**Background**

Small factories want to hand machine loading, packing and screwdriving to an arm that works beside people without a fence. They buy from local dealers, who install and service it. We need a six-axis collaborative robot arm for a specialist maker that sells through such dealers. The maker is a machining and assembly shop.

**Goals**

- Carry 5 kg at a reach of 908 mm from the shoulder axis to the last wrist axis, and hold it there continuously.
- Turn every joint at 180°/s. The elbow must bend at least 140° each way, every other joint at least 320°.
- Return to a taught point within ±0.05 mm.
- Hold its load when the supply fails. A trapped person must be freed without drive power.
- Stop on contact with people, to ISO/TS 15066.
- Show its state from any side.
- Supply a gripper with 24 V at 1 A and data.
- Let a dealer reach the electronics of any joint without taking the arm apart.

**Constraints**

- Volume: 600 arms a year.
- Cost: dealers will list the arm at about €20,000, so parts and labour may come to €9,000.
- Mass: at most 28 kg, so that two people can lift it into place.
- Supply: 48 V and 600 W, from a separate cabinet.
- Mounting: upright, on plates with four M8 threads on a 132 mm circle.
- Tool face: ISO 9409-1-63-4-M6.
- Sealing: IP54. No cable may run outside the arm, and no screw head may show between the foot bolts and the tool face.
- Tooling: at most €150,000 for the whole product. The maker's long drills and cutters may stand out ten diameters at most.

# The design

**What the shoulder has to hold**

The worst case is the arm held level and stretched. The payload alone asks 5 × 9.81 × 0.908 = 44.5 Nm of the shoulder. The links, by their estimated masses, add about 85 Nm, which makes 129 Nm. With the wrist turned so that the tool face stands furthest out, at 946 mm, the payload adds 2 Nm more. The elbow needs about 58 Nm and the first wrist joint 12 Nm, and each again 2 Nm more with the wrist so turned. The base's axis is upright, so on a level floor its motor only has to accelerate the arm.

**Links that pass each other**

If both links lay in one plane, a bend of 140° would leave their centre lines 40° apart. Links about 106 mm thick would then overlap for the first 155 mm from the pivot. So the links stand side by side. The forearm's axis is 80 + 71 = 151 mm aside of the upper arm's, which leaves 151 - 58.5 - 48 = 44.5 mm between their thickest ends. The axes are 405 and 376 mm apart, and the wrist's offset of 127 mm completes the 908 mm.

**Two joint sizes, three times each**

Six tailored joints would multiply tools and stock. One size throughout would be cheapest to tool, but a large joint weighs about 2 kg more than a small one. Three of them at the wrist would add 2 × 9.81 × (0.781 + 0.781 + 0.908) = 48 Nm at the shoulder, and 177 Nm is more than the 140 Nm that a large joint can hold for long. So base, shoulder and elbow share a joint 120 mm across, and the wrists share one of 100 mm. This choice serves the cost aim most.

**Gear and motor**

A planetary gearhead with one arcminute of play would let the tool move 0.26 mm at full reach, five times the tolerance. A strain-wave gear has practically none. I take sizes 25 and 17, both 101:1.

| | Large | Small |
|---|---|---|
| Motor torque | 2.2 Nm | 0.55 Nm |
| Less drag of seals and bearings | 0.18 Nm | 0.14 Nm |
| At the joint, × 101 × 0.7, less 0.1 Nm for the outer seal | 143 Nm | 29 Nm |
| Rated / peak | 140 / 200 Nm | 28 / 54 Nm |
| Most needed to hold | 131 Nm | 14 Nm |

One crossed roller bearing per joint takes the tilt. In a large joint, 200 Nm across its 88 mm raceway is a couple of 2.3 kN, still to be checked against its rating. A pair of spaced ball bearings would lengthen every joint.

The power-off brake sits on the motor shaft, where it can be small: 2 Nm × 101 = 202 Nm at a large joint, and 61 Nm at a small one. Both hold the load with the supply gone.

**Knowing where the tool is**

A motor encoder alone cannot see the gear wind up. Each joint therefore has two magnetic rings, one on the motor shaft and one on a tube from the output, on either side of one board. At 18 bits, one count is 2π × 908 / 262,144 = 0.022 mm at full reach. The difference between the rings, together with the motor current, also shows a collision.

**Wires through the middle**

Every joint is hollow, with a smooth acetal liner of 14 or 12 mm bore. Two power wires and a five-core lead run from one drive board to the next, so only three wires pass each joint. A full turn over the large liner's 117 mm lengthens a wire 3.4 mm off centre by only 2 mm. Split grommets keep the twist away from the plugs. The supply's 600 W at 48 V is 12.5 A.

The brakes have a line of their own, which needs 3 × 0.17 + 3 × 0.13 = 0.9 A. The cabinet can therefore free a person with the drive power off.

**Housings and links**

Milling a large housing from solid would start with a block of over 5 kg, for walls of 4 mm. Pressure die casting needs cores that draw out straight, but these hollows are wider inside than at their flanges. Housings, links and elbow are therefore A356, gravity cast on sand cores. That takes five dies, which suits 1,800 housings of each size and 600 of each link a year.

The upper arm narrows from 117 to 87 mm, with walls of 4.6 mm. At the waist, 200 Nm gives 200,000 / 23,300 = 8.6 MPa, against some 60 MPa for A356-T6 in fatigue, so strength does not set the wall. The forearm narrows to 73 mm, which still lets the elbow's screw heads pass inside with 4 mm to spare.

A ledge inside each housing carries the drive module. Its holes are drilled from the housing's mouth and end 47 mm in, in a large joint. At the usual 4.5 mm for M4 the drill would stand out 10.4 diameters, so the holes are 4.9 mm, which makes 9.6. A pin does the clocking. Twelve M4 screws at about 4 kN hold 12 × 4,000 × 0.13 × 0.051 = 318 Nm, more than the 2 × 101 / 0.7 = 289 Nm at which the brake slips. That is only a tenth more, and the heads' pressure round the widened holes must be worked out; they may need washers.

The turned aluminium parts are 6061, except for the output flange. That is 7075, because the joint's clamping screws pull in its threads.

**Screws that do not show**

An outside flange would be simple, but its screw heads would show. Instead each joint plugs into a coupling ring, and radial screws clamp it: twelve M5 or six M4. In a large joint they hold 12 × 7,000 × 0.13 × 0.046 = 502 Nm, in a small one 118 Nm, against brake slip at 289 and 87 Nm. The large ring's six countersunk screws hold 6 × 7,000 × 0.13 × 0.040 = 218 Nm, more than the joint's peak; when the brake slips, the ring's 4 mm steel dowel takes the other 71 Nm, a shear of 1.8 kN that it can bear. One place is too weak: the small output flange's eight M3, at about 2.3 kN, hold 65 Nm and need a higher strength class.

A rubber band covers these screws. Its lip presses a PTFE ring against the turning housing, which seals the seam with about 0.1 Nm of drag.

The caps are moulded in PC-ABS. Their screws lie under a translucent silicone ring, lit by nine lamps. With one on each of the six joints, rings face up and to both sides of the arm in every pose.

**Foot and tool face**

The foot is turned from thick-walled 6061 tube, with four 9 mm holes on the 132 mm circle. The tool face has the standard's 80 mm boss, 40 mm bore, four M6 threads and pin hole. Four M6 at 6.7 kN hold 4 × 6,700 × 0.13 × 0.0315 = 110 Nm, against the last joint's peak of 54 Nm. The face is 14.5 mm thick, so the drilled threads end 1 mm short of breaking through and the flange stays sealed.

**Building and servicing it**

Motor, gear, brake and encoders become a module that is run in on the bench. Links are screwed to empty housings from inside; then the modules go in. The arm is plugged together from the foot upward, with the harness drawn through each joint, and the caps close last.

For service, a dealer peels out the light ring at its notch, undoes three screws and lifts off the cap and the lamp board, which the same screws hold. The drive board then lies open.

Under it the encoder board sits between the two code rings, which are 35 mm across, and the upper one is glued to its tube. A closed board could not be lifted past that ring. This one is open on one side, 36 mm wide, so with its three screws out it slides aside and comes up. In a large joint the heat block comes off first; the board must then slide 7.5 mm, and 11 mm are free. In a small joint it must slide 8.7 mm, but the lower chip would first meet the spacer beside it. There the board is turned by 60° before it slides, clockwise as the dealer sees it, and comes out between two spacers and two posts.

A board of 1.6 mm may vary by 0.16 mm in thickness, three times what a reading gap may. Each encoder board is therefore measured over its two chips and marked, and a spare must match the old one within 0.05 mm.

**Check against the brief**

- 5 kg at 908 mm, held: not shown yet. Motor torque is 140 Nm against 131, but the margin is thin and rests on estimated link masses, and each 100 mm of gripper overhang takes up to 4.9 Nm of it. The masses must be worked out from the model; if they use up the margin, the large motor must grow. Gear life and motor heat at this load are to be tested.
- 180°/s: missed under full load. The motor turns at 3,030 rpm, 1% over its rated speed. Rated torque at that speed takes 2.2 × 317 = 698 W, more than the 600 W supply, so the controller slows heavy lifts, at that torque to 180 × 600 / 698 = 155°/s at most. A question to the buyer: may lifts near full reach run slower than 180°/s, or may the cabinet supply more than 600 W?
- Travel: met, ±158° at the elbow and ±360° elsewhere. There are no hard stops. Low down the arm would meet the surface it stands on, and in some wrist poses the wrist would meet the shoulder sooner; the controller is given the arm's outline and that surface, and stops short of both.
- ±0.05 mm: to be tested.
- Holding without supply: met, 202 Nm against 131 and 61 against 14.
- Freeing a person: to be tested. The separate brake line needs no drive power, but with the mains out the cabinet would be dead as well. It therefore has a 48 V battery of 2 Ah for that line, for its own controller and for those of the joints, which switch the brakes. One brake takes 0.17 A, the joints' controllers 0.3 A and the cabinet's at most 0.5 A, together 0.97 A, so the battery lasts more than an hour. An opened shoulder brake would also let the arm sink onto the person. Brakes therefore open one at a time and in short pulses, whose length is to be tested, and the manual has a helper hold the arm up meanwhile.
- ISO/TS 15066: to be tested. Contact forces and pressures must be measured, and speeds set to keep within its limits.
- State visible from any side: to be tested. It is met from above and from both sides of the arm; from front or back, some poses may show only the base's ring, seen from above. If that is too little, the light rings must reach round the caps' sides.
- Gripper supply: met, 24 V at 1 A with RS-485. The converter's temperature is to be tested.
- Access to the electronics: met. The lamp board comes off with the cap, the drive board lies under it, and the encoder board slides out once the drive board is off. After a change of encoder board the dealer must set the joint's zero again. The other five zeros still hold, so one taught point gives it; how closely is to be tested. The link screws are worse: a module must come out before they can be reached.
- Mass: met. The budget is 22.3 kg; the link estimates add up to about 24 kg, over that budget but under 28.
- Supply, foot pattern and tool face: met, at 48 V with the controller keeping to 600 W, four 9 mm holes for M8 on 132 mm, and the standard's sizes given above.
- IP54: to be tested. The foot cover and the metal seams at the link rings, coupling rings and tool face have no seal in the model yet, and need sealant first.
- No outside cables or screw heads: met.
- Ten diameters: met at the ledge holes, 9.6 and 9.5.
- Cost and tooling: not costed. Both must be summed before release, including moulds for caps, light rings and bands. Shared joints, five gravity dies and turned parts serve both. Against them stands hand work: on 3,600 modules a year the gear is dialled in to 0.02 mm, the encoder board is measured and two encoder gaps are shimmed.

design.py (build123d, millimetres) builds the pieces and their assembly, and ends with product, the parts list, where each made piece names the folder of its shop programs. Its other words: bodies: what moves as one, the first standing still; joins: how the copies of a body hold; joints: a tree, each at 0 in the pose drawn; couples: gears, screws, belts and cables; cables: drawn only; order: each copy with the way it comes from, and how far; show: about six seconds of the product at work; stands: false if it is held, hung or bolted down; mounted: what a wall, door or bench holds; yearly: how many are made in a year; spec: the ratings, loads, sizes and flows of such a product; drives: what moves each axis; tools: tool points with their payload; tolerances: datums, sizes and fits that matter, by piece. Part 1 of 3:

FILE: design.py
"""Six-axis collaborative arm for 5 kg at 908 mm: three large and three small joints, two waisted links and a bent elbow."""

import functools
import math
from types import SimpleNamespace

from build123d import *


# ---------------------------------------------------------------- the arm and its pose
UPPER_ARM, FOREARM = 405, 376  # between axes
FOOT_TURN, UPPER_ARM_LEAN, FOREARM_LEAN, WRIST_LEAN, WRIST_TURN, TOOL_TURN = -29, 37, -31.5, -54, 8, -25

# ---------------------------------------------------------------- standard sizes
PITCH = {2: 0.4, 3: 0.5, 4: 0.7, 5: 0.8, 6: 1}
CLEARANCE = {2: 2.4, 3: 3.4, 4: 4.5, 5: 5.5, 6: 6.6}
HEAD = {2: 3.8, 3: 5.5, 4: 7, 5: 8.5, 6: 10}
KEY = {2: 1.5, 3: 2.5, 4: 3, 5: 4, 6: 5}
COUNTERBORE = {2: 4.3, 3: 6, 4: 7.5}
COUNTERSINK = {4: 9, 5: 11.2}
BOARD_HOLE = 3.2

# ---------------------------------------------------------------- the two joint sizes
# A joint's own frame: z = 0 on the face that its coupling ring bolts to, +z toward the cap, +x along the branch.
LARGE = SimpleNamespace(
    name="Large",
    r=60, mouth=16, branch_r=58.5, branch_z=80, branch_face=71, blend=(5.4, 10, 23), seam=33.5, seam_slope=0.44,
    ring=6, shoulder=54.5, light_out=(55.5, 61), light_in=(46.5, 64), crown=66.5, cap_slope=0.16,
    wall=4, link_wall=4.6, flange=8, pilot_r=30, bolt_r=40, coupling_screw=(5, 16), link_screw=(6, 20), dowel=(4, 16),
    socket_r=46, neck_r=54.5, spline_z=15, radial_screw=(5, 10), output_screw=(4, 20), output_screws=16, housing_screw=(4, 25), module_screw=(3, 30),
    gear_r=55, gear_bolt_r=51, spline_r=42.5, spline_bolt_r=38.5, spline=9, pitch_r=31.3, race=(34, 44), race_width=21, hat=3, hat_r=40,
    ledge=7, ledge_hole=4.9, module_pin=(6, 4), post_flats=6, spline_screw=(3, 10), notch_x=32,
    stator_r=42.5, air_gap_r=31.5, stator=30, end_turns=4, coils=18,
    shell_r=46, rear_wall=5, shaft_r=15, bearing_r=21, seal_r=20, brake_r=36, brake_bolt_r=32.5,
    end_r=13, tube_r=10.5, tube_end_r=9.5, tube_bearing_r=13.5, cable_r=7, lead=3, trunk=2.8,
)
SMALL = SimpleNamespace(
    name="Small",
    r=50, mouth=13, branch_r=48, branch_z=64, branch_face=63, blend=(3, 10, 16), seam=29, seam_slope=0.5,
    ring=4.5, shoulder=52, light_out=(40, 62.5), light_in=(32, 63.5), crown=64.5, cap_slope=0.11,
    wall=3.5, link_wall=4, flange=7, pilot_r=21, bolt_r=29, coupling_screw=(4, 12), link_screw=(4, 20), dowel=(3, 12),
    socket_r=36, neck_r=45, spline_z=11.5, radial_screw=(4, 10), output_screw=(3, 16), output_screws=8, housing_screw=(3, 25), module_screw=(3, 25),
    gear_r=40, gear_bolt_r=37, spline_r=30, spline_bolt_r=27, spline=6.5, pitch_r=21.9, race=(24, 31.5), race_width=16.5, hat=2.5, hat_r=29,
    ledge=6, ledge_hole=4, module_pin=(5, 3), post_flats=5.5, spline_screw=(2, 8), notch_x=26,
    stator_r=30, air_gap_r=19.5, stator=26, end_turns=4, coils=12,
    shell_r=33.5, rear_wall=6, shaft_r=12.5, bearing_r=18.5, seal_r=17.5, brake_r=29, brake_bolt_r=24.5,
    end_r=11, tube_r=9, tube_end_r=8.3, tube_bearing_r=11.5, cable_r=6, lead=1.8, trunk=2.2,
)
LINK_RING, SLIDE_RING = 3, 1
BAND_STRETCH, BAND_BEAD, LIP_PRESS, LIP_GAP = 0.6, 0.15, 0.5, 0.4  # the band is 1% small; its bead; how far its lip is bent
LIP, LIP_HINGE, LIP_RISE, LIP_LAND = 1.2, 1.6, 1.1, 0.8
GASKET, GASKET_GAP = 3, 2  # foam, squeezed by a third
FIT, GLUE, PRESS, JOURNAL, PILOT, LEAD_IN = 0.02, 0.03, 0.025, 0.005, 3, 0.5  # play or grip on a radius, a pilot's length, the usual chamfer
DOWEL_GRIP = 0.02  # on its diameter
EDGE_BREAK = 0.3  # on milled edges and the mouths of holes that a hand meets
PILOT_PLAY = 0.04  # on the radius of a ring's pilot, which goes into a milled bore
SOCKET_WALL, SOCKET_LEAD, HEAD_SLOT, RADIAL_THREAD = 2, (3, 15), 5.5, (9.5, 11.5)  # the lead-in's length and angle; tapped and drilled depth
PLATE, SHELL_FLANGE, HAUNCH, BEARING, SEAL, SPRING, BRAKE = 3, 4, 4, 7, 4, 1.2, 14
AIR_GAP, ROTOR_RIM, ROTOR_HUB, ROTOR_WEB = 0.5, 5.5, 2.5, 5  # the large rotor's rim is its magnets and the iron behind them
FLAT_PLAY = 0.07  # on each flat of a rotor shaft, in the wave generator and in the brake disc
CAM_PLAY, CAM_RECESS, CAM_RING, CAM_GROOVE = 0.01, 1.2, (1.9, 0.6), (0.4, 0.7)  # the retaining ring's width and thickness, its groove's depth and width
POST, SPACER, BOARD, LINER_WALL, LINER_NOSE, FLAT, FLANGE_HUB, TUBE_BEARING = 55, 6, 1.6, 1.5, 0.9, 0.7, 7, 4
LINER_PLAY = 0.5  # at each of its shoulders: room for the acetal to grow when warm
CODE_RING, TRACK_R, CHIP, READ_GAP = (10.5, 17.5, 1.5), 13.5, 0.9, 0.4  # a ring's radii and thickness; where its chip sits, and how high
BOARD_SHIM, RING_SHIM, RING_HUB = 0.5, 1, (4, 0.6)  # the shims that set the two reading gaps, at mid range; height and floor of the output ring's hub
CAP_WALL, CAP_DRAFT, LIGHT_RING, WINDOW, STUD, TOWER, TOWER_FLOOR = 2.4, 1, 2.2, 4.5, (5.1, 4.2), 9, 1.4
RIB, RIB_DEPTH, RIB_PLAY, RIB_REACH, RIB_DRAFT, RIB_NOTCH = 1.3, 4.4, 0.4, 3.5, 0.5, 4
PRY_NOTCH, PRY_ANGLE = (6, 1.5), 15
LEAD_ANGLE, LEAD_NOTCH = 25, (15, 7, 3.5)  # the notch's width, depth and corners
MODULE_DOWEL_ANGLE, PIN_HEAD, PIN_LAND = 90, 5, 1  # a diamond pin: its head's height and the width of its lands
HEAT_BLOCK, HEAT_BLOCK_Y, HEAT_PAD, PAD_SQUEEZE = 21, (19, 37, 44.5), 1.5, 0.3  # its width; its tip, and the two faces of its leg
BLOCK_SCREW, BLOCK_SCREW_AT, BLOCK_SCREW_SUNK, BLOCK_THREAD = (3, 30), [(-6, 40.5), (6, 40.5)], 3.2, (6.5, 8)
BRAKE_SCREW, BRAKE_SCREW_SUNK, BOARD_SCREW, CAP_SCREW = (3, 16), 3, (3, 5), (3, 6)
INNER_RING_THREAD, OUTER_RING_THREAD, BRAKE_THREAD, SPLINE_THREAD = 9, 12, 7.5, 6  # tapped depths in the bought units
POST_SIZES, SPACER_SIZES = (POST, 12, 8), (SPACER, 6, 4)  # length, stud and tapped depth
TRUNK_PITCH, BUS_CABLE, GROMMET_LIP, GROMMET_SLANT = 3.4, 3, (1.2, 0.8), 40
RATIO, HAT_PILOT = 101, 1.5

# The drive board's cable notch, and the mouth (x, y) of each socket
NOTCH_HALF, BOARD_EAR, LAMP_TAB, PLUG_Z = 26, 4, (12, 7), 2.5
NOTCH_SOCKETS = (16.5, 1, -11.7, -20.7)  # y of those along the notch: motor, onward power, onward bus, brake
SENSOR_ANGLE, SENSOR_NOTCH, THERMISTOR_ANGLE = 240, (12, 9), 0  # the encoders' lead has a notch of its own, so wide and deep
BOARD_EXIT = 300  # the encoder board slides out this way, and has its two chips on this side; a small one is first turned to 240, clear of spacer and post
HOLLOW_POWER, HOLLOW_BUS, LAMP_SOCKET = (-16, 4.5), (-13, -8.5), (0, -16)
TOOL_POWER, TOOL_BUS, TOOL_PLUG_R = (-14, 4.5), (-13, -7), 27.5
MOTOR_PITCH, POWER_PITCH, TOOL_POWER_PITCH, SIGNAL_PITCH, PLUG_DEPTH = 3.5, 5, 3, 1.25, 7

# Hole circles, in degrees
DOWEL_ANGLE = 15
COUPLING_ANGLES = range(0, 360, 60)
LINK_ANGLES = range(30, 360, 60)
SPLINE_ANGLES = (DOWEL_ANGLE + 90, DOWEL_ANGLE + 270)
MODULE_ANGLES = range(0, 360, 120)
HOUSING_ANGLES = range(15, 360, 30)
POST_ANGLES = range(60, 360, 120)
BRAKE_ANGLES = range(0, 360, 120)
LAMP_ANGLES = [a for a in range(0, 360, 30) if a not in POST_ANGLES]
RIB_ANGLES = range(15, 360, 30)

for J in (LARGE, SMALL):  # the stack, from the output to the cap
    J.bore_r = J.r - J.wall
    J.band_top = J.mouth - SLIDE_RING
    J.radial_z, J.radial_seat = J.ring + HEAD[J.radial_screw[0]] / 2 + 0.1, J.socket_r + SOCKET_WALL
    J.radial_angles = [DOWEL_ANGLE + n * 360 / J.output_screws for n in range(J.output_screws) if n % 4]
    J.output_angles = [DOWEL_ANGLE + (n + 0.5) * 360 / J.output_screws for n in range(J.output_screws)]
    J.race_z = J.spline_z + J.spline
    J.hat_z = J.race_z + 1 + J.race_width
    J.plate_z, J.hat_pilot_r = J.hat_z + J.hat, J.race[1] + 2.5
    J.shell_z = J.plate_z + PLATE
    J.ledge_z = J.shell_z + SHELL_FLANGE
    J.ledge_top = J.ledge_z + J.ledge
    J.stator_z = J.shell_z + 1
    J.core = (J.stator_z + J.end_turns, J.stator_z + J.stator - J.end_turns)
    J.rear_z = J.stator_z + J.stator + 1
    J.brake_z = J.rear_z + J.rear_wall
    J.brake_top = J.brake_z + BRAKE
    J.hub_r, J.hub_top = J.bearing_r + 2.5, J.rear_z + BEARING + SPRING + 1.5
    J.seal_z = J.shell_z - BEARING - 3 - SEAL
    J.shaft_bore_r, J.cam_seat_r, J.magnet_seat_r = J.tube_r + 1, J.shaft_r - 1, J.shaft_r + 1.5
    J.flat_r, J.flat_z = J.shaft_r - 0.5 - FLAT - FLAT_PLAY, J.hub_top + 0.5
    J.nose_z, J.inner_seal_r = J.spline_z - SEAL + 0.6, J.end_r + 4
    J.encoder_board_z = J.brake_top + BOARD_SHIM + SPACER
    J.motor_ring_z, J.output_ring_z = J.encoder_board_z - CHIP - READ_GAP - CODE_RING[2], J.encoder_board_z + BOARD + CHIP + READ_GAP
    J.tube_bearing_z = J.motor_ring_z - 0.3 - TUBE_BEARING
    J.encoder_hub_z, J.encoder_top = J.tube_bearing_z - 3.2, J.output_ring_z + RING_HUB[0]
    J.drive_board_z = J.ledge_top + POST
    J.light_board_z = J.drive_board_z + BOARD + SPACER
    J.tower_z = J.light_board_z + BOARD
    J.board_r = J.bore_r - 3
    J.link_flange, J.head_seat_r = J.flange + 2, J.bolt_r + HEAD[J.link_screw[0]] / 2 + 1
    J.cam_z, J.cam_top, J.cam_flat_r = J.spline_z + 0.7, J.race_z - 0.5, J.end_r + 0.25 - FLAT_PLAY
    J.cam_hub_z, J.cam_groove_r = J.cam_z + CAM_RECESS, J.cam_seat_r - CAM_GROOVE[0]
    J.step_r = J.stator_r - 1.5
    J.tube_seat_r, J.tube_z, J.tube_top = J.tube_r - 0.5, J.ring - FLANGE_HUB + 2, J.encoder_top - RING_HUB[1] - RING_SHIM
    J.rib_r = J.bore_r - RIB_PLAY - RIB_DEPTH
    J.sensor_r, J.sensor_notch_r = J.brake_bolt_r + 2, J.board_r - SENSOR_NOTCH[1]
    J.lamp_bore_r = J.gear_bolt_r - 6
    J.riser_r, J.plug_z = J.shell_r + 4 + J.lead * 5 / 3, J.drive_board_z + BOARD + PLUG_Z
    J.motor_socket, J.branch_power, J.branch_bus, J.brake_socket = [(J.notch_x - 1, y) for y in NOTCH_SOCKETS]

# ---------------------------------------------------------------- links, foot and tool flange
UPPER_ARM_TUBE = UPPER_ARM - 2 * (LARGE.branch_face + LINK_RING)
UPPER_ARM_WAIST_R, FOREARM_WAIST_R = 43.5, 36.5
ELBOW_BOLT_R, ELBOW_ANGLES, ACCESS_NOTCH = 25, range(5, 360, 60), 12  # the heads of the elbow's screws pass the forearm's waist by 4, and a bit holder of 11 by 2
ELBOW_R, ELBOW_RISE, ELBOW_OFFSET = 59, 75, LARGE.branch_face
FOREARM_TUBE = FOREARM - ELBOW_RISE - SMALL.branch_face - 2 * LINK_RING
ELBOW_BACK = [  # x and z along the outside of the bend
    (-ELBOW_R, 0), (-56.5, -26), (-48.5, -51.5), (-35.5, -74), (-18, -92), (3.5, -105), (26.5, -112.5), (50.5, -117), (ELBOW_RISE, -ELBOW_OFFSET - SMALL.branch_r)]
FOOT_R, FOOT_H, FOOT_RIM, FOOT_NECK_R, FOOT_NECK_Z = 74.5, 61, 18, 58.5, 56
FOOT_BOLT_R, FOOT_BOLT, FOOT_BOLT_ANGLES, POCKET_R, POCKET_FLARE = 66, 9, range(45, 360, 90), 6.8, 62
POCKET_EDGE = 16  # degrees to each side of a bolt, over which its pocket's outer edge is broken
WASHER_SEAT = (16.5, 2)  # an undercut that lets an M8 washer lie flat in each pocket
FOOT_BORE_R, COVER_R, COVER, COVER_RECESS, COVER_SCREW_R, COVER_ANGLES = 51, 59, 2, 4, 55, range(30, 360, 90)
COVER_PLAY, COVER_SCREW, COVER_THREAD = 0.4, (3, 8), (7.5, 10)  # tapped and drilled depth
EARTH_SCREW, EARTH_ANGLE, EARTH_LUG = (5, 8), 150, (10, 0.8, 16, 4.4)  # the lug's ring, thickness, length and barrel
FOOT_DOWEL, FOOT_DOWEL_DEPTH, FOOT_DOWEL_ANGLES = 6, 8, (90, 270)
INLET_Z, INLET_FACE, INLET_THREAD, INLET_SHANK, INLET_SEAT = 27, 60, (20, 1.5), 14, 30
TOOL_R, TOOL_BODY, BOSS_R, BOSS = 49.5, 35.5, 40, 6  # the tool face is ISO 9409-1-63-4-M6: boss h8, recess H7, four threads, pin hole H7
RECESS_R, RECESS, RECESS_MOUTH_R, RECESS_MOUTH = 20, 9, 26.5, 1  # behind its wide mouth the recess narrows to the standard's bore, which centres a tool
TOOL_BOLT_R, TOOL_THREAD, TOOL_THREAD_DEPTH = 31.5, 6, (9, 12)
TOOL_PIN, TOOL_PIN_ANGLES = (6, 8), (0, 180)  # the standard's pin hole clocks a tool; the one opposite takes it half a turn on
TOOL_BOLT_ANGLES = range(45, 360, 90)  # the six holes are spaced to the standard, not evenly
TOOL_ROOM_R, FACE_SEAT, FACE_BACK, FACE_SCREW_R, FACE_SCREW = 38, 2, -27, 33, (4, 30)
FACE_SCREW_SUNK, FACE_THREAD_DEPTH = 4.5, (9, 11)
FACE_DOWEL, FACE_DOWEL_ANGLE, FACE_DOWEL_DEPTH, FACE_DOWEL_SLOT = (4, 30), 105, 6, 5
TOOL_BOARD_R, TOOL_SPACER_R, TOOL_SPACER_ANGLES = 29.5, 25, range(45, 360, 120)
BUTTON_ANGLE, BUTTON_Z, BUTTON_D, BUTTON_THREAD, BUTTON_SEAT = 320, -18, 15, (12, 0.75), 48
SOCKET_ANGLE, SOCKET_THREAD, SOCKET_D, PANEL_SHANK = BUTTON_ANGLE - 180, (8, 0.5), 12, 11

FROM_BASE = (Align.CENTER, Align.CENTER, Align.MIN)


# ================================================================ drawing helpers
def polar(r, angle, z=0):
    return Vector(r * math.cos(math.radians(angle)), r * math.sin(math.radians(angle)), z)


def circle_of(r, angles, z=0, down=False):
    """Places on a hole circle; +z of each looks out of the hole."""
    return [Pos(polar(r, a, z)) * Rot(180 * down, 0, 0) for a in angles]


def spokes(r, angles, z):
    """Places round a cylinder; +z of each looks outward."""
    return [Rot(0, 0, a) * Pos(r, 0, z) * Rot(0, 90, 0) for a in angles]


def chamfered(corners):
    """A half section (r, z) in which each corner with a third number is broken by that much."""
    points = []
    for before, corner, after in zip(corners[-1:] + corners, corners, corners[1:] + corners[:1]):
        here = Vector(*corner[:2])
        if len(corner) == 2:
            points.append(corner)
        else:
            ends = [here + (Vector(*other[:2]) - here).normalized() * corner[2] for other in (before, after)]
            points += [(round(p.X, 3), round(p.Y, 3)) for p in ends]
    return points


def half_section(corners):
    with BuildSketch(Plane.XZ, mode=Mode.PRIVATE) as sketch:
        with BuildLine():
            Polyline(*dict.fromkeys(chamfered(corners)), close=True)
        make_face()
    return sketch.sketch


def ring_section(inner, outer, z0, z1, edge=0.3):
    return [(inner, z0, edge), (outer, z0, edge), (outer, z1, edge), (inner, z1, edge)]


def pin(d, depth):
    """What a drill takes out below a place, with 1 to spare above it."""
    return Solid.make_cylinder(d / 2, depth + 1, Plane((0, 0, -depth)))


def blind_thread(d, depth, drilled):
    """A tapped hole with its core hole and the drill's point below it."""
    core = (d - PITCH[d]) / 2
    return Solid.revolve(half_section([(0, 1), (0, -drilled - 0.6 * core), (core, -drilled), (core, -depth), (d / 2, -depth), (d / 2, 1)]).face(), 360, Axis.Z)


def counterbored(d, sunk, depth):
    wide, narrow = COUNTERBORE[d] / 2, CLEARANCE[d] / 2
    return Solid.revolve(half_section([(0, 1), (0, -depth), (narrow, -depth), (narrow, -sunk), (wide, -sunk), (wide, 1)]).face(), 360, Axis.Z)


def countersunk(d, depth):
    wide, narrow = COUNTERSINK[d] / 2, CLEARANCE[d] / 2
    return Solid.revolve(half_section([(0, -depth), (narrow, -depth), (narrow, narrow - wide), (wide, 0), (0, 0)]).face(), 360, Axis.Z)


def at(places, tool):
    return [tool.moved(place) for place in places]


def sheared(solid, slope):
    """The solid with its top rising toward +x while its sides stay upright."""
    return solid.transform_geometry(Matrix([[1, 0, 0, 0], [0, 1, 0, 0], [slope, 0, 1, 0], [0, 0, 0, 1]]))


def s_curve(start, end):
    """Two arcs that leave start and reach end along z: the five points of the two."""
    a, b = Vector(*start), Vector(*end)
    middle = (a + b) / 2
    sag = math.tan(math.atan((b.X - a.X) / (b.Y - a.Y)) / 2) / 2
    bulge = lambda p, q, side: (p + q) / 2 + Vector(p.Y - q.Y, q.X - p.X) * sag * side
    return [(p.X, p.Y) for p in (a, bulge(a, middle, 1), middle, bulge(middle, b, -1), b)]


# ================================================================ housings
def branch_face(J):
    """The frame of the face at the end of the branch; +z looks out of it."""
    return Location(Plane((J.branch_face, 0, J.branch_z), x_dir=(0, 0, 1), z_dir=(1, 0, 0)))


def seam_plane(J, lift=0):
    plane = Plane((0, 0, J.branch_z + J.seam), x_dir=(1, 0, J.seam_slope), z_dir=(-J.seam_slope, 0, 1))
    return plane.offset(lift)


def blend(r, branch_r, on_barrel, on_branch, flank, side):
    """One side of the leaf-shaped blend between a barrel and its branch: tight above and below, wide on the flank."""
    sink, sections = 0.1, []
    for angle in range(0, 181, 5):
        s, c = side * math.sin(math.radians(angle)), math.cos(math.radians(angle))
        place = lambda x, rho: Vector(x, rho * s, rho * c)
        tight = 0.75 - 0.25 * c
        corner = math.sqrt(r ** 2 - (branch_r * s) ** 2)
        lean = math.atan2(branch_r * s, corner)
        run = math.hypot(on_barrel * tight, flank * s) / math.hypot(s, math.cos(lean) * c)
        swing = lean + run * s / r
        rho = r * math.sin(swing) / s if 0 < angle < 180 else branch_r + run
        foot = place((r - sink) * math.cos(swing), rho - sink * math.sin(swing) * s)
        tip = place(corner + math.hypot(on_branch * tight, flank * s), branch_r - sink)
        root = place(corner - 4, branch_r - 6)
        sections.append(Wire([Edge.make_bezier(foot, place(corner, branch_r), tip), Edge.make_line(tip, root), Edge.make_line(root, foot)]))
    return Solid.make_loft(sections)


@functools.cache
def branched(r, branch_r, branch_z, legs):
    """A barrel along z with a blended branch along x, both longer than any housing."""
    with BuildPart() as part:
        Cylinder(r, 2.2 * branch_z, rotation=(0, 0, 180), align=FROM_BASE)
        with Locations(Plane((0, 0, branch_z), x_dir=(0, 0, 1), z_dir=(1, 0, 0))):
            Cylinder(branch_r, r + 30, align=FROM_BASE)
        add([Pos(0, 0, branch_z) * blend(r, branch_r, *legs, side) for side in (1, -1)])
    return part.part


def housing_skin(J):
    return branched(J.r, J.branch_r, J.branch_z, J.blend)


def ledge_web(J):
    """Where the branch opens, it ties the ledge to the branch's walls and flange, into which it runs with haunches"""
    inner, back, far = J.bore_r + 0.5, J.branch_face - J.flange, 4 * HAUNCH
    across = lambda r, z: math.sqrt(r ** 2 - (J.branch_z - z) ** 2)
    low, high = across(J.branch_r - J.wall, J.ledge_z - HAUNCH) - 0.5, across(J.branch_r - J.wall, J.ledge_top) - HAUNCH
    side = [(low, J.ledge_z), (low, J.ledge_z - far), (high + far, J.ledge_z - far), (high + far, J.ledge_top + far), (high, J.ledge_top)]
    with BuildPart() as part:
        with BuildSketch(Plane.YZ) as section:
            Polygon(*side, *[(-y, z) for y, z in side[::-1]], align=None)
            fillet(section.vertices().filter_by_position(Axis.Y, J.ledge_z, J.ledge_top), HAUNCH)
        extrude(amount=back + 1)
        with BuildSketch():
            Circle(inner - 0.2)
            with Locations(((inner + back) / 2 + 1, 0)):  # a window for the cutter that seats the link screws' heads
                SlotCenterToCenter(2 * across(J.head_seat_r, J.ledge_top), back - inner + 1, rotation=90)
        extrude(amount=2 * J.branch_z, mode=Mode.SUBTRACT)
    return part.part


def housing_room(J, stock=0):
    """The hollow of a housing, less the ledge that the module bolts to, its web, and the flange of the branch"""
    seat, back, corner = J.head_seat_r, -J.flange, J.branch_r - J.wall
    inner, pad, outer = J.shell_r + FIT - stock, J.bore_r - 0.1, J.bore_r + 0.5
    ledge = [(inner, J.ledge_z - stock), (pad - stock, J.ledge_z - stock), (pad, J.ledge_z), (outer, J.ledge_z), (outer, J.ledge_top), (pad, J.ledge_top), (pad - stock, J.ledge_top + stock), (inner, J.ledge_top + stock)]
    flange = [(J.pilot_r - stock, back - stock), (seat - stock, back - stock), (seat, back), (corner - 2, back), (corner + 0.5, back - 2.5),
              (J.r + 10, back - 2.5), (J.r + 10, 30), (J.pilot_r - stock, 30)]
    with BuildPart() as part:
        add(branched(J.bore_r, J.branch_r - J.wall, J.branch_z, J.blend))
        revolve(half_section(ledge), Axis.Z, mode=Mode.SUBTRACT)
        add(branch_face(J) * Solid.revolve(half_section(flange).face(), 360, Axis.Z), mode=Mode.SUBTRACT)
        add(ledge_web(J), mode=Mode.SUBTRACT)
    return part.part


def lead_in(r, size=LEAD_IN):
    """The chamfer at the mouth of a bore."""
    return Solid.make_cone(r - size, r + 2 * size, 3 * size, Plane((0, 0, -2 * size)))


def face_holes(J, depth, *circles, dowel=DOWEL_ANGLE):
    """The dowel hole of a bolting face at z = 0, and its circles (r, angles, d) of tapped or plain holes"""
    return [hole for r, angles, d in (*circles, (J.bolt_r, [dowel], J.dowel[0] + FIT)) for hole in at(circle_of(r, angles), pin(d, depth))]


def coupling_threads(J):
    return J.bolt_r, COUPLING_ANGLES, J.coupling_screw[0]


def link_threads(J):
    return J.bolt_r, LINK_ANGLES, J.link_screw[0]


def link_holes(J):
    return J.bolt_r, LINK_ANGLES, CLEARANCE[J.link_screw[0]]


def facing(r, angles, d):
    """The same circle of holes in the face that lies against it."""
    return r, [-angle for angle in angles], d


ELBOW_THREADS, ELBOW_HOLES = [(ELBOW_BOLT_R, ELBOW_ANGLES, d) for d in (SMALL.link_screw[0], CLEARANCE[SMALL.link_screw[0]])]


def link_screw_heads(J):
    """On the back of a branch's flange, square to it"""
    return circle_of(J.bolt_r, LINK_ANGLES, -J.flange, down=True)


def housing(J):
    face = branch_face(J)
    with BuildPart() as part:
        add(housing_skin(J))
        split(bisect_by=Plane.XY.offset(J.mouth), keep=Keep.TOP)
        split(bisect_by=Plane(face), keep=Keep.BOTTOM)
        split(bisect_by=seam_plane(J, -GASKET_GAP / 2), keep=Keep.BOTTOM)
        add(housing_room(J), mode=Mode.SUBTRACT)
        add([face * hole for hole in (lead_in(J.pilot_r), *face_holes(J, J.flange + 1, coupling_threads(J), link_holes(J)))], mode=Mode.SUBTRACT)
        # The module's screws, the posts' studs and the diamond pin; each hole is wide enough for a drill that reaches it from the mouth
        add([Pos(0, 0, J.ledge_z) * Rot(180, 0, 0) * lead_in(J.shell_r + FIT),
             *at(circle_of(J.gear_bolt_r, [*HOUSING_ANGLES, *POST_ANGLES], J.ledge_top), pin(J.ledge_hole, J.ledge + 1)),
             *at(circle_of(J.gear_bolt_r, [MODULE_DOWEL_ANGLE], J.ledge_top), pin(J.module_pin[0] + FIT, J.ledge + 1))], mode=Mode.SUBTRACT)
    return part.part


# ================================================================ caps
def light_groove(J):
    """The light ring's section: outer top, outer floor, inner floor, inner top; the walls lean for draft."""
    (r_out, z_out), (r_in, z_in), lean = J.light_out, J.light_in, 0.15
    return [(r_out, z_out), (r_out - lean, z_out - LIGHT_RING), (r_in + lean, z_in - LIGHT_RING), (r_in, z_in)]


def cap_form(J, wall, steps):
    """Skirt, round shoulder, the steps of the light ring's seat and the crown, turned and then sheared to the cap's slope."""
    lowest = J.seam - (J.seam_slope - J.cap_slope) * J.r
    skirt = lambda z: (J.r - wall - (z - lowest) * math.tan(math.radians(CAP_DRAFT)), z)
    foot, crown = skirt(lowest - 8), (0, J.crown - wall)
    with BuildPart() as part:
        with BuildSketch(Plane.XZ):
            with BuildLine():
                side = Line(foot, skirt(J.shoulder))
                TangentArc(side @ 1, steps[0], tangent=side % 1)
                Polyline(*steps)
                TangentArc(crown, steps[-1], tangent=(1, 0))
                Polyline(crown, (0, foot[1]), foot)
            make_face()
        revolve(axis=Axis.Z)
    return Pos(0, 0, J.branch_z) * sheared(Rot(0, 0, 105) * part.part.solid(), J.cap_slope)


def cap_outside(J):
    return cap_form(J, 0, light_groove(J))


def cap_inside(J):
    _, (r_out, z_out), (r_in, z_in), (_, top) = light_groove(J)
    floor = CAP_WALL - 0.4
    return cap_form(J, CAP_WALL, [(min(r_out + 1.5, J.r - 4.5), z_out - floor), (r_in - floor, z_in - floor), (r_in - floor - 1, top - CAP_WALL)])


def groove_floor(J, angle):
    """The height of the middle of the light ring's seat."""
    return J.branch_z + (J.light_out[1] + J.light_in[1]) / 2 - LIGHT_RING + J.cap_slope * polar(J.gear_bolt_r, angle).X


def taper(d, z0, z1, draft=CAP_DRAFT):
    """A pin that is d across at z0 and widens upward."""
    return Solid.make_cone(d / 2, d / 2 + (z1 - z0) * math.tan(math.radians(draft)), z1 - z0, Plane((0, 0, z0)))


def cap_towers(J):
    """Three screw towers under the light ring, which stand on the posts"""
    return [Pos(polar(J.gear_bolt_r, a)) * taper(TOWER, J.tower_z, groove_floor(J, a) + 3) for a in POST_ANGLES]


def cap_wells(J):
    """The wells for the screw heads, which shut the holes in their floors"""
    return [Pos(polar(J.gear_bolt_r, a)) * taper(6, J.tower_z + TOWER_FLOOR, groove_floor(J, a) + 8) for a in POST_ANGLES]


def cap_holes(J):
    """Screw holes, and a window over each lamp"""
    return [*at(circle_of(J.gear_bolt_r, POST_ANGLES, J.tower_z + TOWER_FLOOR), pin(CLEARANCE[3], TOWER_FLOOR + 1)),
            *[Pos(polar(J.gear_bolt_r, a, groove_floor(J, a) + 2)) * pin(WINDOW, 7) for a in LAMP_ANGLES]]


def cap_ribs(J, noses=False):
    """Twelve ribs inside the skirt. Their noses reach below the rim into the housing's bore, centre the cap and take knocks off the posts"""
    outer, top, ribs = J.bore_r - RIB_PLAY if noses else J.r - 1, J.branch_z + J.crown + 10, []
    for angle in RIB_ANGLES:
        seam = J.branch_z + J.seam + J.seam_slope * polar(J.bore_r, angle).X
        tip = seam - GASKET_GAP / 2 - RIB_REACH

        def section(z, short=0):
            grown = (z - seam) * math.tan(math.radians(RIB_DRAFT))
            return Wire.make_polygon([(x, side * (RIB / 2 + grown), z) for x, side in ((J.rib_r - grown, -1), (outer + grown - short, -1), (outer + grown - short, 1), (J.rib_r - grown, 1))])
        ribs.append(Rot(0, 0, angle) * Solid.make_loft([section(tip, 1), section(tip + 1.5), section(seam + 5 if noses else top)], ruled=True))
    return [rib.split(seam_plane(J, GASKET_GAP / 2), keep=Keep.BOTTOM if noses else Keep.TOP) for rib in ribs]


def cap_room(J):
    with BuildPart() as part:
        add(cap_inside(J))
        add([*cap_towers(J), *cap_ribs(J)], mode=Mode.SUBTRACT)
    return part.part


def cap(J):
    rim = seam_plane(J, GASKET_GAP / 2)
    with BuildPart() as part:
        add(cap_outside(J))
        split(bisect_by=rim, keep=Keep.TOP)
        add(cap_room(J), mode=Mode.SUBTRACT)
        add(cap_ribs(J, noses=True))
        for tower in cap_towers(J):
            if rim.to_local_coords(tower).bounding_box().min.Z < 0:
                add(tower.split(rim, keep=Keep.BOTTOM))
        add(cap_wells(J), mode=Mode.SUBTRACT)
        add(cap_holes(J), mode=Mode.SUBTRACT)
    return part.part


def light_ring_section(J):
    play = 0.1
    return [(r + side * play, z + J.branch_z + lift) for (r, z), side, lift in zip(light_groove(J), (-1, -1, 1, 1), (0, 0.05, 0.05, 0))]


def light_studs(J):
    """Each is squeezed by 12% in its window, which it seals, and swells again below it"""
    d, length = STUD
    stud = Solid.revolve(half_section([(0, -length), (d / 2, -length, 0.6), (d / 2, 0), (d / 2 - 0.8, 1.1), (0, 1.1)]).face(), 360, Axis.Z)
    return [Pos(polar(J.gear_bolt_r, a, groove_floor(J, a))) * stud for a in LAMP_ANGLES]


def pry_notch(J):
    """Lets a nail or a blunt pick under the ring's edge"""
    width, depth = PRY_NOTCH
    with BuildPart() as part:
        with BuildSketch(Plane.XY.offset(groove_floor(J, PRY_ANGLE) - 5)):
            with PolarLocations(J.light_out[0], 1, start_angle=PRY_ANGLE):
                RectangleRounded(2 * depth, width, 1)
        extrude(amount=12)
    return part.part


def light_ring(J):
    """Translucent silicone: it is peeled out to reach the cap's screws, and pushed back."""
    with BuildPart() as part:
        add(sheared(Solid.revolve(half_section(light_ring_section(J)).face(), 360, Axis.Z), J.cap_slope))
        add(light_studs(J))
        add(pry_notch(J), mode=Mode.SUBTRACT)
    return part.part


def gasket_ellipses(J):
    stretch = math.hypot(1, J.seam_slope)
    return [(r * stretch, r) for r in (J.r - 0.5, J.bore_r - 0.1)]


def gasket(J):
    outer, inner = gasket_ellipses(J)
    with BuildPart() as part:
        with BuildSketch():
            Ellipse(*outer)
            Ellipse(*inner, mode=Mode.SUBTRACT)
        extrude(amount=GASKET)
    return part.part


# ================================================================ the moving seam
def coupling_ring_section(J):
    """The bright rim, the neck that carries the band and reaches into the housing's mouth, and the socket for the output flange, with its long lead-in."""
    top, (lead, slant) = J.mouth + 2, SOCKET_LEAD
    return [(J.pilot_r - 3, -PILOT, LEAD_IN), (J.pilot_r - PILOT_PLAY, -PILOT, LEAD_IN), (J.pilot_r - PILOT_PLAY, 0), (J.r - 0.5, 0, LEAD_IN), (J.r - 0.5, J.ring, 0.3),
            (J.neck_r, J.ring), (J.neck_r, top, LEAD_IN),
            (J.socket_r + lead * math.tan(math.radians(slant)), top), (J.socket_r, top - lead), (J.socket_r, J.ring), (J.pilot_r - 3, J.ring, LEAD_IN)]


def head_pocket(J):
    """The middle of the slot behind a radial screw's head, and the width of its mouth."""
    return J.radial_seat + HEAD_SLOT / 2, HEAD[J.radial_screw[0]] + 1


def coupling_ring(J):
    """Each radial screw's pocket leaves a thin length of the socket's wall, which gives by the fit's play and is clamped on the output flange."""
    slot_r, mouth = head_pocket(J)
    with BuildPart() as part:
        revolve(half_section(coupling_ring_section(J)), Axis.Z)
        with BuildSketch(Plane.XY.offset(J.ring)):
            with Locations(*[Rot(0, 0, angle) * Pos(slot_r, 0) for angle in J.radial_angles]):
                SlotCenterToCenter(mouth, HEAD_SLOT, rotation=90)
                Rectangle(J.r - slot_r, mouth, align=(Align.MIN, Align.CENTER))
        extrude(amount=J.mouth, mode=Mode.SUBTRACT)
        add([*at(circle_of(J.bolt_r, COUPLING_ANGLES, J.ring), countersunk(J.coupling_screw[0], J.ring + 1)),
             *at(circle_of(J.bolt_r, [DOWEL_ANGLE], J.ring), pin(J.dowel[0] - DOWEL_GRIP, J.ring + 1)),
             *at(spokes(J.radial_seat, J.radial_angles, J.radial_z), pin(CLEARANCE[J.radial_screw[0]], SOCKET_WALL + 0.5))], mode=Mode.SUBTRACT)
    return part.part


def band_section(J):
    """As moulded. Its body is stretched on the neck and covers the radial screws. Only its lip, bent like a V-ring's, presses:
    with about 10 N it holds the slide ring against the housing's mouth, and a bead against the coupling ring's rim."""
    inner, outer, tip = J.neck_r - BAND_STRETCH, J.r - 0.4, J.band_top + LIP_PRESS
    hinge, root, lip_r = inner + LIP_HINGE, tip - LIP_RISE, outer - 0.6
    body = root - LIP - LIP_GAP
    return [(inner, J.ring), (outer - 2, J.ring), (outer - 1.4, J.ring - BAND_BEAD), (outer, J.ring + 0.3), (outer, body), (hinge, body),
            (hinge, root - LIP), (lip_r, tip - LIP + 0.2), (lip_r, tip), (lip_r - LIP_LAND, tip), (hinge, root), (inner, root)]


def band(J):
    with BuildPart() as part:
        revolve(half_section(band_section(J)), Axis.Z)
    return part.part


def slide_ring_radii(J):
    return J.r - 0.4, J.neck_r + 0.2


def slide_ring(J):
    """The face seal: a washer of filled PTFE that the housing's mouth slides on. It is thicker than the lip can follow, so rubber never meets the mouth"""
    outer, inner = slide_ring_radii(J)
    with BuildPart() as part:
        with BuildSketch():
            Circle(outer)
            Circle(inner, mode=Mode.SUBTRACT)
        extrude(amount=SLIDE_RING)
    return part.part


# ================================================================ links
def link_ring_section(J):
    bore, pilot = J.pilot_r - 3, J.pilot_r - PILOT_PLAY
    return [(bore, -PILOT, LEAD_IN), (pilot, -PILOT, LEAD_IN), (pilot, 0), (J.branch_r, 0, 0.3), (J.branch_r, LINK_RING, 0.3),
            (pilot, LINK_RING), (pilot, LINK_RING + PILOT, LEAD_IN), (bore, LINK_RING + PILOT, LEAD_IN)]


def link_ring_holes(J):
    """The small ring serves both ends of the forearm."""
    return [link_holes(J)] if J is LARGE else [link_holes(J), ELBOW_HOLES]


def link_ring(J):
    with BuildPart() as part:
        revolve(half_section(link_ring_section(J)), Axis.Z)
        for r, angles, d in (*link_ring_holes(J), (J.bolt_r, [DOWEL_ANGLE], J.dowel[0] - DOWEL_GRIP)):
            add(at(circle_of(r, angles, LINK_RING), pin(d, LINK_RING + 1)), mode=Mode.SUBTRACT)
    return part.part


def waisted(end_r, waist_r, length):
    """A solid link that narrows in four arcs."""
    down, up = s_curve((end_r, 0), (waist_r, length / 2)), s_curve((waist_r, length / 2), (end_r, length))
    with BuildPart() as part:
        with BuildSketch(Plane.XZ):
            with BuildLine():
                for points in (down[:3], down[2:], up[:3], up[2:]):
                    ThreePointArc(*points)
                Polyline((end_r, length), (0, length), (0, 0), (end_r, 0))
            make_face()
        revolve(axis=Axis.Z)
    return part.part


def link_room(J, waist_r, length, stock=0, seat_stock=0):
    """The hollow of a link between its two flanges"""
    bore, thick, seat = J.pilot_r - stock, J.link_flange, J.head_seat_r
    flange = lambda more: [(bore, -1), (J.r, -1), (J.r, thick + 2), (J.branch_r - J.link_wall, thick + 2), (J.branch_r - J.link_wall - 4, thick - 2),
                           (seat + 2, thick - 2), (seat, thick), (seat - more, thick + more), (bore, thick + more)]
    with BuildPart() as part:
        add(waisted(J.branch_r - J.link_wall, waist_r - J.link_wall, length))
        revolve(half_section(flange(seat_stock)), Axis.Z, mode=Mode.SUBTRACT)
        revolve(half_section([(r, length - z) for r, z in flange(0)]), Axis.Z, mode=Mode.SUBTRACT)
    return part.part


def link_ends(length):
    """The frames of a link's two faces, with +z looking out of each."""
    return Rot(180, 0, 0), Pos(0, 0, length)


def make_upper_arm():
    J = LARGE
    with BuildPart() as part:
        add(waisted(J.branch_r, UPPER_ARM_WAIST_R, UPPER_ARM_TUBE))
        add(link_room(J, UPPER_ARM_WAIST_R, UPPER_ARM_TUBE), mode=Mode.SUBTRACT)
        holes = [lead_in(J.pilot_r), *face_holes(J, J.link_flange + 1, link_threads(J), dowel=-DOWEL_ANGLE)]
        add([end * hole for end in link_ends(UPPER_ARM_TUBE) for hole in holes], mode=Mode.SUBTRACT)
    return part.part


def make_forearm():
    J = SMALL
    elbow_end, wrist_end = link_ends(FOREARM_TUBE)
    depth = J.link_flange + 1
    with BuildPart() as part:
        add(waisted(J.branch_r, FOREARM_WAIST_R, FOREARM_TUBE))
        add(link_room(J, FOREARM_WAIST_R, FOREARM_TUBE), mode=Mode.SUBTRACT)
        for end, circle in ((elbow_end, facing(*ELBOW_HOLES)), (wrist_end, link_threads(J))):
            add([end * hole for hole in (lead_in(J.pilot_r), *face_holes(J, depth, circle, dowel=-DOWEL_ANGLE))], mode=Mode.SUBTRACT)
        with BuildSketch(Plane.XY.offset(FOREARM_TUBE)):  # notches let the elbow's screws and their driver through
            with Locations(*[Rot(0, 0, angle) * Pos(ELBOW_BOLT_R / 2, 0) for angle in ELBOW_ANGLES]):
                SlotCenterToCenter(ELBOW_BOLT_R, ACCESS_NOTCH)
        extrude(amount=-depth, mode=Mode.SUBTRACT)
    return part.part


ELBOW_FACE = Location(Plane((ELBOW_RISE, 0, -ELBOW_OFFSET), x_dir=(0, 0, -1), z_dir=(1, 0, 0)))


def elbow_form(wall=0):
    """Round sections between the back of the bend and its throat, which is a quarter ellipse."""
    with BuildPart() as part:
        for n, (x, z) in enumerate(ELBOW_BACK):
            back, turn = Vector(x, 0, z), polar(1, 90 * n / (len(ELBOW_BACK) - 1))
            across = Vector(ELBOW_RISE - (ELBOW_RISE - ELBOW_R) * turn.X, 0, (SMALL.branch_r - ELBOW_OFFSET) * turn.Y) - back
            with BuildSketch(Plane(back + across / 2, x_dir=across, z_dir=(across.Z, 0, -across.X))):
                Circle(across.length / 2 - wall)
        loft()
    return part.part


def elbow_room(stock=0, beyond=1):
    """The hollow of the elbow and the pilot bores of its two flanges"""
    with BuildPart() as part:
        add(elbow_form(LARGE.wall))
        split(bisect_by=Plane.XY.offset(-LARGE.link_flange), keep=Keep.BOTTOM)
        split(bisect_by=Plane(ELBOW_FACE).offset(-SMALL.link_flange), keep=Keep.BOTTOM)
        fillet(part.faces().filter_by(GeomType.PLANE).edges(), 3)
        for J, face in ((LARGE, Location()), (SMALL, ELBOW_FACE)):
            with Locations(face * Pos(0, 0, -J.link_flange - 1)):
                Cylinder(J.pilot_r - stock, J.link_flange + 1 + beyond, align=FROM_BASE)
    return part.part


def make_elbow():
    with BuildPart() as part:
        add(elbow_form())
        add(elbow_room(), mode=Mode.SUBTRACT)
        add([lead_in(LARGE.pilot_r), *face_holes(LARGE, LARGE.link_flange + 1, coupling_threads(LARGE))], mode=Mode.SUBTRACT)
        add([ELBOW_FACE * hole for hole in (lead_in(SMALL.pilot_r), *face_holes(SMALL, SMALL.link_flange + 1, ELBOW_THREADS))], mode=Mode.SUBTRACT)
    return part.part


# ================================================================ foot
FOOT_INSIDE = [(LARGE.pilot_r + LEAD_IN, FOOT_H), (LARGE.pilot_r, FOOT_H - LEAD_IN), (LARGE.pilot_r, FOOT_H - LARGE.link_flange), (FOOT_BORE_R, FOOT_H - LARGE.link_flange),
               (FOOT_BORE_R, COVER_RECESS), (COVER_R, COVER_RECESS), (COVER_R, LEAD_IN), (COVER_R + LEAD_IN, 0)]
FOOT_ARCS = [[(FOOT_R, FOOT_RIM), (72.5, 23.5), (68.5, 29)], [(68.5, 29), (61.2, 41.5), (FOOT_NECK_R, FOOT_NECK_Z)]]
INLET = spokes(INLET_FACE, [180], INLET_Z)[0]
EARTH = Rot(0, 0, EARTH_ANGLE) * Pos(LARGE.bolt_r, 0, FOOT_H - LARGE.link_flange) * Rot(0, 180, 0)


def pocket_outline():
    """A bolt pocket on +x: the end of one flank, the three points of its round back, the end of the other."""
    touch = Vector(FOOT_BOLT_R, 0) + polar(POCKET_R, 90 + POCKET_FLARE)
    end = touch + polar(33, POCKET_FLARE)
    return [(end.X, end.Y), (touch.X, touch.Y), (FOOT_BOLT_R - POCKET_R, 0), (touch.X, -touch.Y), (end.X, -end.Y)]

def make_foot():
    J, pocket = LARGE, pocket_outline()
    with BuildPart() as part:
        with BuildSketch(Plane.XZ):
            with BuildLine():
                Polyline((FOOT_NECK_R, FOOT_NECK_Z), (FOOT_NECK_R, FOOT_H), *FOOT_INSIDE, (FOOT_R - LEAD_IN, 0), (FOOT_R, LEAD_IN), (FOOT_R, FOOT_RIM))
                for points in FOOT_ARCS:
                    ThreePointArc(*points)
            make_face()
        revolve(axis=Axis.Z)
        for angle in FOOT_BOLT_ANGLES:
            with BuildSketch(Plane.XY.offset(FOOT_RIM).rotated((0, 0, angle))):
                with BuildLine():
                    ThreePointArc(*pocket[1:4])
                    Polyline(pocket[3], pocket[4], pocket[0], pocket[1])
                make_face()
        extrude(amount=FOOT_H, mode=Mode.SUBTRACT)
        with BuildSketch(Plane.XY.offset(FOOT_RIM)):
            with Locations(*[Rot(0, 0, angle) * Pos(FOOT_R, 0) for angle in FOOT_BOLT_ANGLES]):
                SlotCenterToCenter(2 * (FOOT_R - FOOT_BOLT_R), WASHER_SEAT[0])
        extrude(amount=WASHER_SEAT[1], mode=Mode.SUBTRACT)
        add(at(circle_of(FOOT_BOLT_R, FOOT_BOLT_ANGLES, FOOT_RIM), pin(FOOT_BOLT, FOOT_RIM + 1)), mode=Mode.SUBTRACT)
        edge = half_section([(FOOT_R - 2 * EDGE_BREAK, FOOT_RIM + EDGE_BREAK), (FOOT_R + EDGE_BREAK, FOOT_RIM - 2 * EDGE_BREAK), (FOOT_R + EDGE_BREAK, FOOT_RIM + EDGE_BREAK)])
        add([*at([Rot(0, 0, angle - POCKET_EDGE) for angle in FOOT_BOLT_ANGLES], Solid.revolve(edge.face(), 2 * POCKET_EDGE, Axis.Z)),
             *at(circle_of(FOOT_BOLT_R, FOOT_BOLT_ANGLES, FOOT_RIM), lead_in(FOOT_BOLT / 2, EDGE_BREAK))], mode=Mode.SUBTRACT)
        add([*[Pos(0, 0, FOOT_H) * hole for hole in face_holes(J, J.link_flange + 1, coupling_threads(J))],
             *at(circle_of(J.bolt_r, [EARTH_ANGLE], FOOT_H), pin(EARTH_SCREW[0], J.link_flange + 1)),
             *at(circle_of(COVER_SCREW_R, COVER_ANGLES, COVER_RECESS, down=True), blind_thread(COVER_SCREW[0], *COVER_THREAD)),
             *at(circle_of(FOOT_BOLT_R, FOOT_DOWEL_ANGLES, down=True), pin(FOOT_DOWEL, FOOT_DOWEL_DEPTH))], mode=Mode.SUBTRACT)
        add(INLET * Pos(0, 0, 20) * pin(INLET_SEAT, 20), mode=Mode.SUBTRACT)  # seat and thread of the inlet, at the back
        add(INLET * pin(INLET_THREAD[0], 15), mode=Mode.SUBTRACT)
    return part.part


def make_foot_cover():
    """Shuts the foot from below"""
    with BuildPart() as part:
        with BuildSketch():
            Circle(COVER_R - COVER_PLAY)
            with Locations(*circle_of(COVER_SCREW_R, COVER_ANGLES)):
                Circle(CLEARANCE[3] / 2, mode=Mode.SUBTRACT)
        extrude(amount=COVER)
    return part.part


# ================================================================ tool flange
TOOL_FACE_Z = -TOOL_BODY - BOSS
TOOL_BODY_SECTION = [(SMALL.pilot_r, 0, LEAD_IN), (SMALL.pilot_r, -SMALL.link_flange, LEAD_IN), (TOOL_ROOM_R, -SMALL.link_flange), (TOOL_ROOM_R, FACE_SEAT - TOOL_BODY, LEAD_IN),
                     (BOSS_R + 0.1, FACE_SEAT - TOOL_BODY), (BOSS_R + 0.1, -TOOL_BODY), (TOOL_R, -TOOL_BODY, 0.8), (TOOL_R, 0, 0.3)]
TOOL_FACE_SECTION = [(0, FACE_BACK), (0, TOOL_FACE_Z + RECESS), (RECESS_R, TOOL_FACE_Z + RECESS), (RECESS_R, TOOL_FACE_Z + RECESS_MOUTH, LEAD_IN),
                     (RECESS_MOUTH_R, TOOL_FACE_Z + RECESS_MOUTH), (RECESS_MOUTH_R, TOOL_FACE_Z, EDGE_BREAK), (BOSS_R, TOOL_FACE_Z, 0.8),
                     (BOSS_R, FACE_SEAT - TOOL_BODY, 0.3), (TOOL_ROOM_R - FIT, FACE_SEAT - TOOL_BODY), (TOOL_ROOM_R - FIT, FACE_BACK, LEAD_IN)]
BUTTON, SOCKET = spokes(BUTTON_SEAT, [BUTTON_ANGLE, SOCKET_ANGLE], BUTTON_Z)


def make_tool_body():
    J = SMALL
    with BuildPart() as part:
        revolve(half_section(TOOL_BODY_SECTION), Axis.Z)
        add([*face_holes(J, J.link_flange + 1, coupling_threads(J)),
             *at(circle_of(FACE_SCREW_R, LINK_ANGLES), counterbored(FACE_SCREW[0], FACE_SCREW_SUNK, J.link_flange + 1)),
             *at(circle_of(TOOL_SPACER_R, TOOL_SPACER_ANGLES), pin(3, J.link_flange + 1))], mode=Mode.SUBTRACT)
        with BuildSketch():  # a radial slot for the face's dowel, which so clocks the face and leaves the centring to the pilot
            with PolarLocations(FACE_SCREW_R, 1, start_angle=FACE_DOWEL_ANGLE):
                SlotOverall(FACE_DOWEL_SLOT, FACE_DOWEL[0] + FIT)
        extrude(amount=-J.link_flange - 1, mode=Mode.SUBTRACT)
        for place, seat, thread in ((BUTTON, BUTTON_D, BUTTON_THREAD), (SOCKET, SOCKET_D, SOCKET_THREAD)):
            add(place * Pos(0, 0, 3) * pin(seat + 0.5, 3), mode=Mode.SUBTRACT)
            add(place * pin(thread[0], 12), mode=Mode.SUBTRACT)
    return part.part


def make_tool_face():
    with BuildPart() as part:
        revolve(half_section(TOOL_FACE_SECTION), Axis.Z)
        add(at(circle_of(TOOL_BOLT_R, TOOL_BOLT_ANGLES, TOOL_FACE_Z, down=True), blind_thread(TOOL_THREAD, *TOOL_THREAD_DEPTH)), mode=Mode.SUBTRACT)
        add(at(circle_of(TOOL_BOLT_R, TOOL_PIN_ANGLES, TOOL_FACE_Z, down=True), pin(*TOOL_PIN)), mode=Mode.SUBTRACT)
        for d, angles in ((TOOL_THREAD, TOOL_BOLT_ANGLES), (TOOL_PIN[0], TOOL_PIN_ANGLES)):
            add(at(circle_of(TOOL_BOLT_R, angles, TOOL_FACE_Z, down=True), lead_in(d / 2, EDGE_BREAK)), mode=Mode.SUBTRACT)
        add(at(circle_of(FACE_SCREW_R, LINK_ANGLES, FACE_BACK), blind_thread(FACE_SCREW[0], *FACE_THREAD_DEPTH)), mode=Mode.SUBTRACT)
        add(at(circle_of(FACE_SCREW_R, [FACE_DOWEL_ANGLE], FACE_BACK), pin(FACE_DOWEL[0] - DOWEL_GRIP, FACE_DOWEL_DEPTH)), mode=Mode.SUBTRACT)
    return part.part


# ================================================================ the joint module: made pieces
def output_flange_section(J):
    """A hub for the output tube, the rim that plugs into the coupling ring, the circular spline's pilot and the inner seal's seat."""
    bore, hub_r, end, rim, floor = J.cable_r + LINER_NOSE, J.tube_r + 3.5, J.ring - FLANGE_HUB, J.spline_z + 1.5, J.spline_z - SEAL
    return [(bore, end, LEAD_IN), (hub_r, end, LEAD_IN), (hub_r, J.ring), (J.socket_r - FIT, J.ring, LEAD_IN), (J.socket_r - FIT, rim, 0.3), (J.spline_r + FIT, rim, 0.3), (J.spline_r + FIT, J.spline_z),
            (J.inner_seal_r, J.spline_z, 0.4), (J.inner_seal_r, floor), (J.tube_seat_r, floor, 0.3), (J.tube_seat_r, J.tube_z), (bore, J.tube_z)]


def output_flange(J):
    """The coupling ring's radial screws go into its rim, between those of the circular spline."""
    d, thick = J.output_screw[0], J.spline_z - J.ring
    with BuildPart() as part:
        revolve(half_section(output_flange_section(J)), Axis.Z)
        add([*at(circle_of(J.spline_bolt_r, J.output_angles, J.ring, down=True), counterbored(d, d + 0.5, thick + 0.1)),
             *at(circle_of(J.bolt_r, [DOWEL_ANGLE], J.ring, down=True), pin(J.dowel[0] + FIT, thick + 2)),
             *at(spokes(J.socket_r, J.radial_angles, J.radial_z), blind_thread(J.radial_screw[0], *RADIAL_THREAD))], mode=Mode.SUBTRACT)
    return part.part


def output_tube_section(J):
    """Pressed against a shoulder in the output flange. Its far end slides in a bearing at the rotor shaft's end, and carries the output encoder."""
    bore, seat, journal, end_r = J.cable_r + LINER_WALL, J.tube_seat_r + PRESS, J.tube_seat_r - JOURNAL, J.tube_end_r - GLUE
    seat_top, step = J.spline_z - SEAL + 0.5, J.tube_bearing_z + TUBE_BEARING
    return [(bore, J.tube_z), (seat, J.tube_z, 0.3), (seat, seat_top), (J.tube_r, seat_top + LEAD_IN), (J.tube_r, J.encoder_hub_z), (journal, J.encoder_hub_z + LEAD_IN),
            (journal, step), (end_r, step + 1), (end_r, J.tube_top, 0.3), (bore, J.tube_top)]


def output_tube(J):
    with BuildPart() as part:
        revolve(half_section(output_tube_section(J)), Axis.Z)
    return part.part


def cable_liner_section(J):
    """The sleeve that the harness twists in; its noses line the output flange and the encoder's shim and hub, which trap it."""
    r, nose, start, end = J.cable_r + LINER_WALL - 0.1, J.cable_r + LINER_NOSE - 0.1, J.tube_z + LINER_PLAY, J.tube_top - LINER_PLAY
    return [(J.cable_r, J.ring - FLANGE_HUB), (nose, J.ring - FLANGE_HUB, 0.3), (nose, start), (r, start), (r, end), (nose, end), (nose, J.encoder_top, 0.3), (J.cable_r, J.encoder_top)]


def cable_liner(J):
    with BuildPart() as part:
        revolve(half_section(cable_liner_section(J)), Axis.Z)
    return part.part


def front_plate_section(J):
    """Pilots for flexspline and motor shell, and a nose inside the gear for the seal and the front bearing."""
    nose_r, tip, step, spigot, lip_r = J.bearing_r + 2, J.seal_z - 0.5, J.plate_z - 1.5, J.shell_z + 2.5, J.bearing_r - 2
    return [(J.seal_r, tip, 0.4), (nose_r, tip, LEAD_IN), (nose_r, step), (J.hat_r - FIT, step, 0.3), (J.hat_r - FIT, J.plate_z), (J.gear_r, J.plate_z, 0.3), (J.gear_r, J.shell_z, 0.3),
            (J.stator_r - FIT, J.shell_z), (J.stator_r - FIT, spigot, 0.3), (J.stator_r - 1.7, spigot), (J.stator_r - 1.7, J.shell_z), (J.bearing_r, J.shell_z, 0.4),
            (J.bearing_r, J.shell_z - BEARING), (lip_r, J.shell_z - BEARING), (lip_r, J.seal_z + SEAL), (J.seal_r, J.seal_z + SEAL)]


def gear_screw_holes(J, z, depth, module_hole):
    return [*at(circle_of(J.gear_bolt_r, HOUSING_ANGLES, z), pin(CLEARANCE[J.housing_screw[0]], depth)), *at(circle_of(J.gear_bolt_r, MODULE_ANGLES, z), pin(module_hole, depth))]


def front_plate(J):
    with BuildPart() as part:
        revolve(half_section(front_plate_section(J)), Axis.Z)
        add([*gear_screw_holes(J, J.shell_z, PLATE + 1, CLEARANCE[3]),
             *at(circle_of(J.gear_bolt_r, POST_ANGLES, J.shell_z), pin(CLEARANCE[3], PLATE + 1))], mode=Mode.SUBTRACT)  # room for the tips of the posts' studs
    return part.part


def motor_shell_section(J):
    """A flanged cup for the stator; its floor has the rear bearing's seat, in a hub that pilots the brake."""
    body_r, hub_r, lip_r, lip_z = J.shell_r - 0.3, J.hub_r - FIT, J.bearing_r - 3.5, J.hub_top - 1.5
    return [(J.stator_r, J.shell_z, LEAD_IN), (J.gear_r, J.shell_z, 0.3), (J.gear_r, J.ledge_z, 0.3), (J.shell_r, J.ledge_z), (J.shell_r, J.ledge_top + 1), (body_r, J.ledge_top + 2),
            (body_r, J.brake_z, 1), (hub_r, J.brake_z), (hub_r, J.hub_top, 0.3), (lip_r, J.hub_top), (lip_r, lip_z), (J.bearing_r, lip_z), (J.bearing_r, J.rear_z, 0.4),
            (J.step_r, J.rear_z), (J.step_r, J.core[1]), (J.stator_r, J.core[1])]


def block_screws(z):
    return [Pos(x, y, z) for x, y in BLOCK_SCREW_AT]
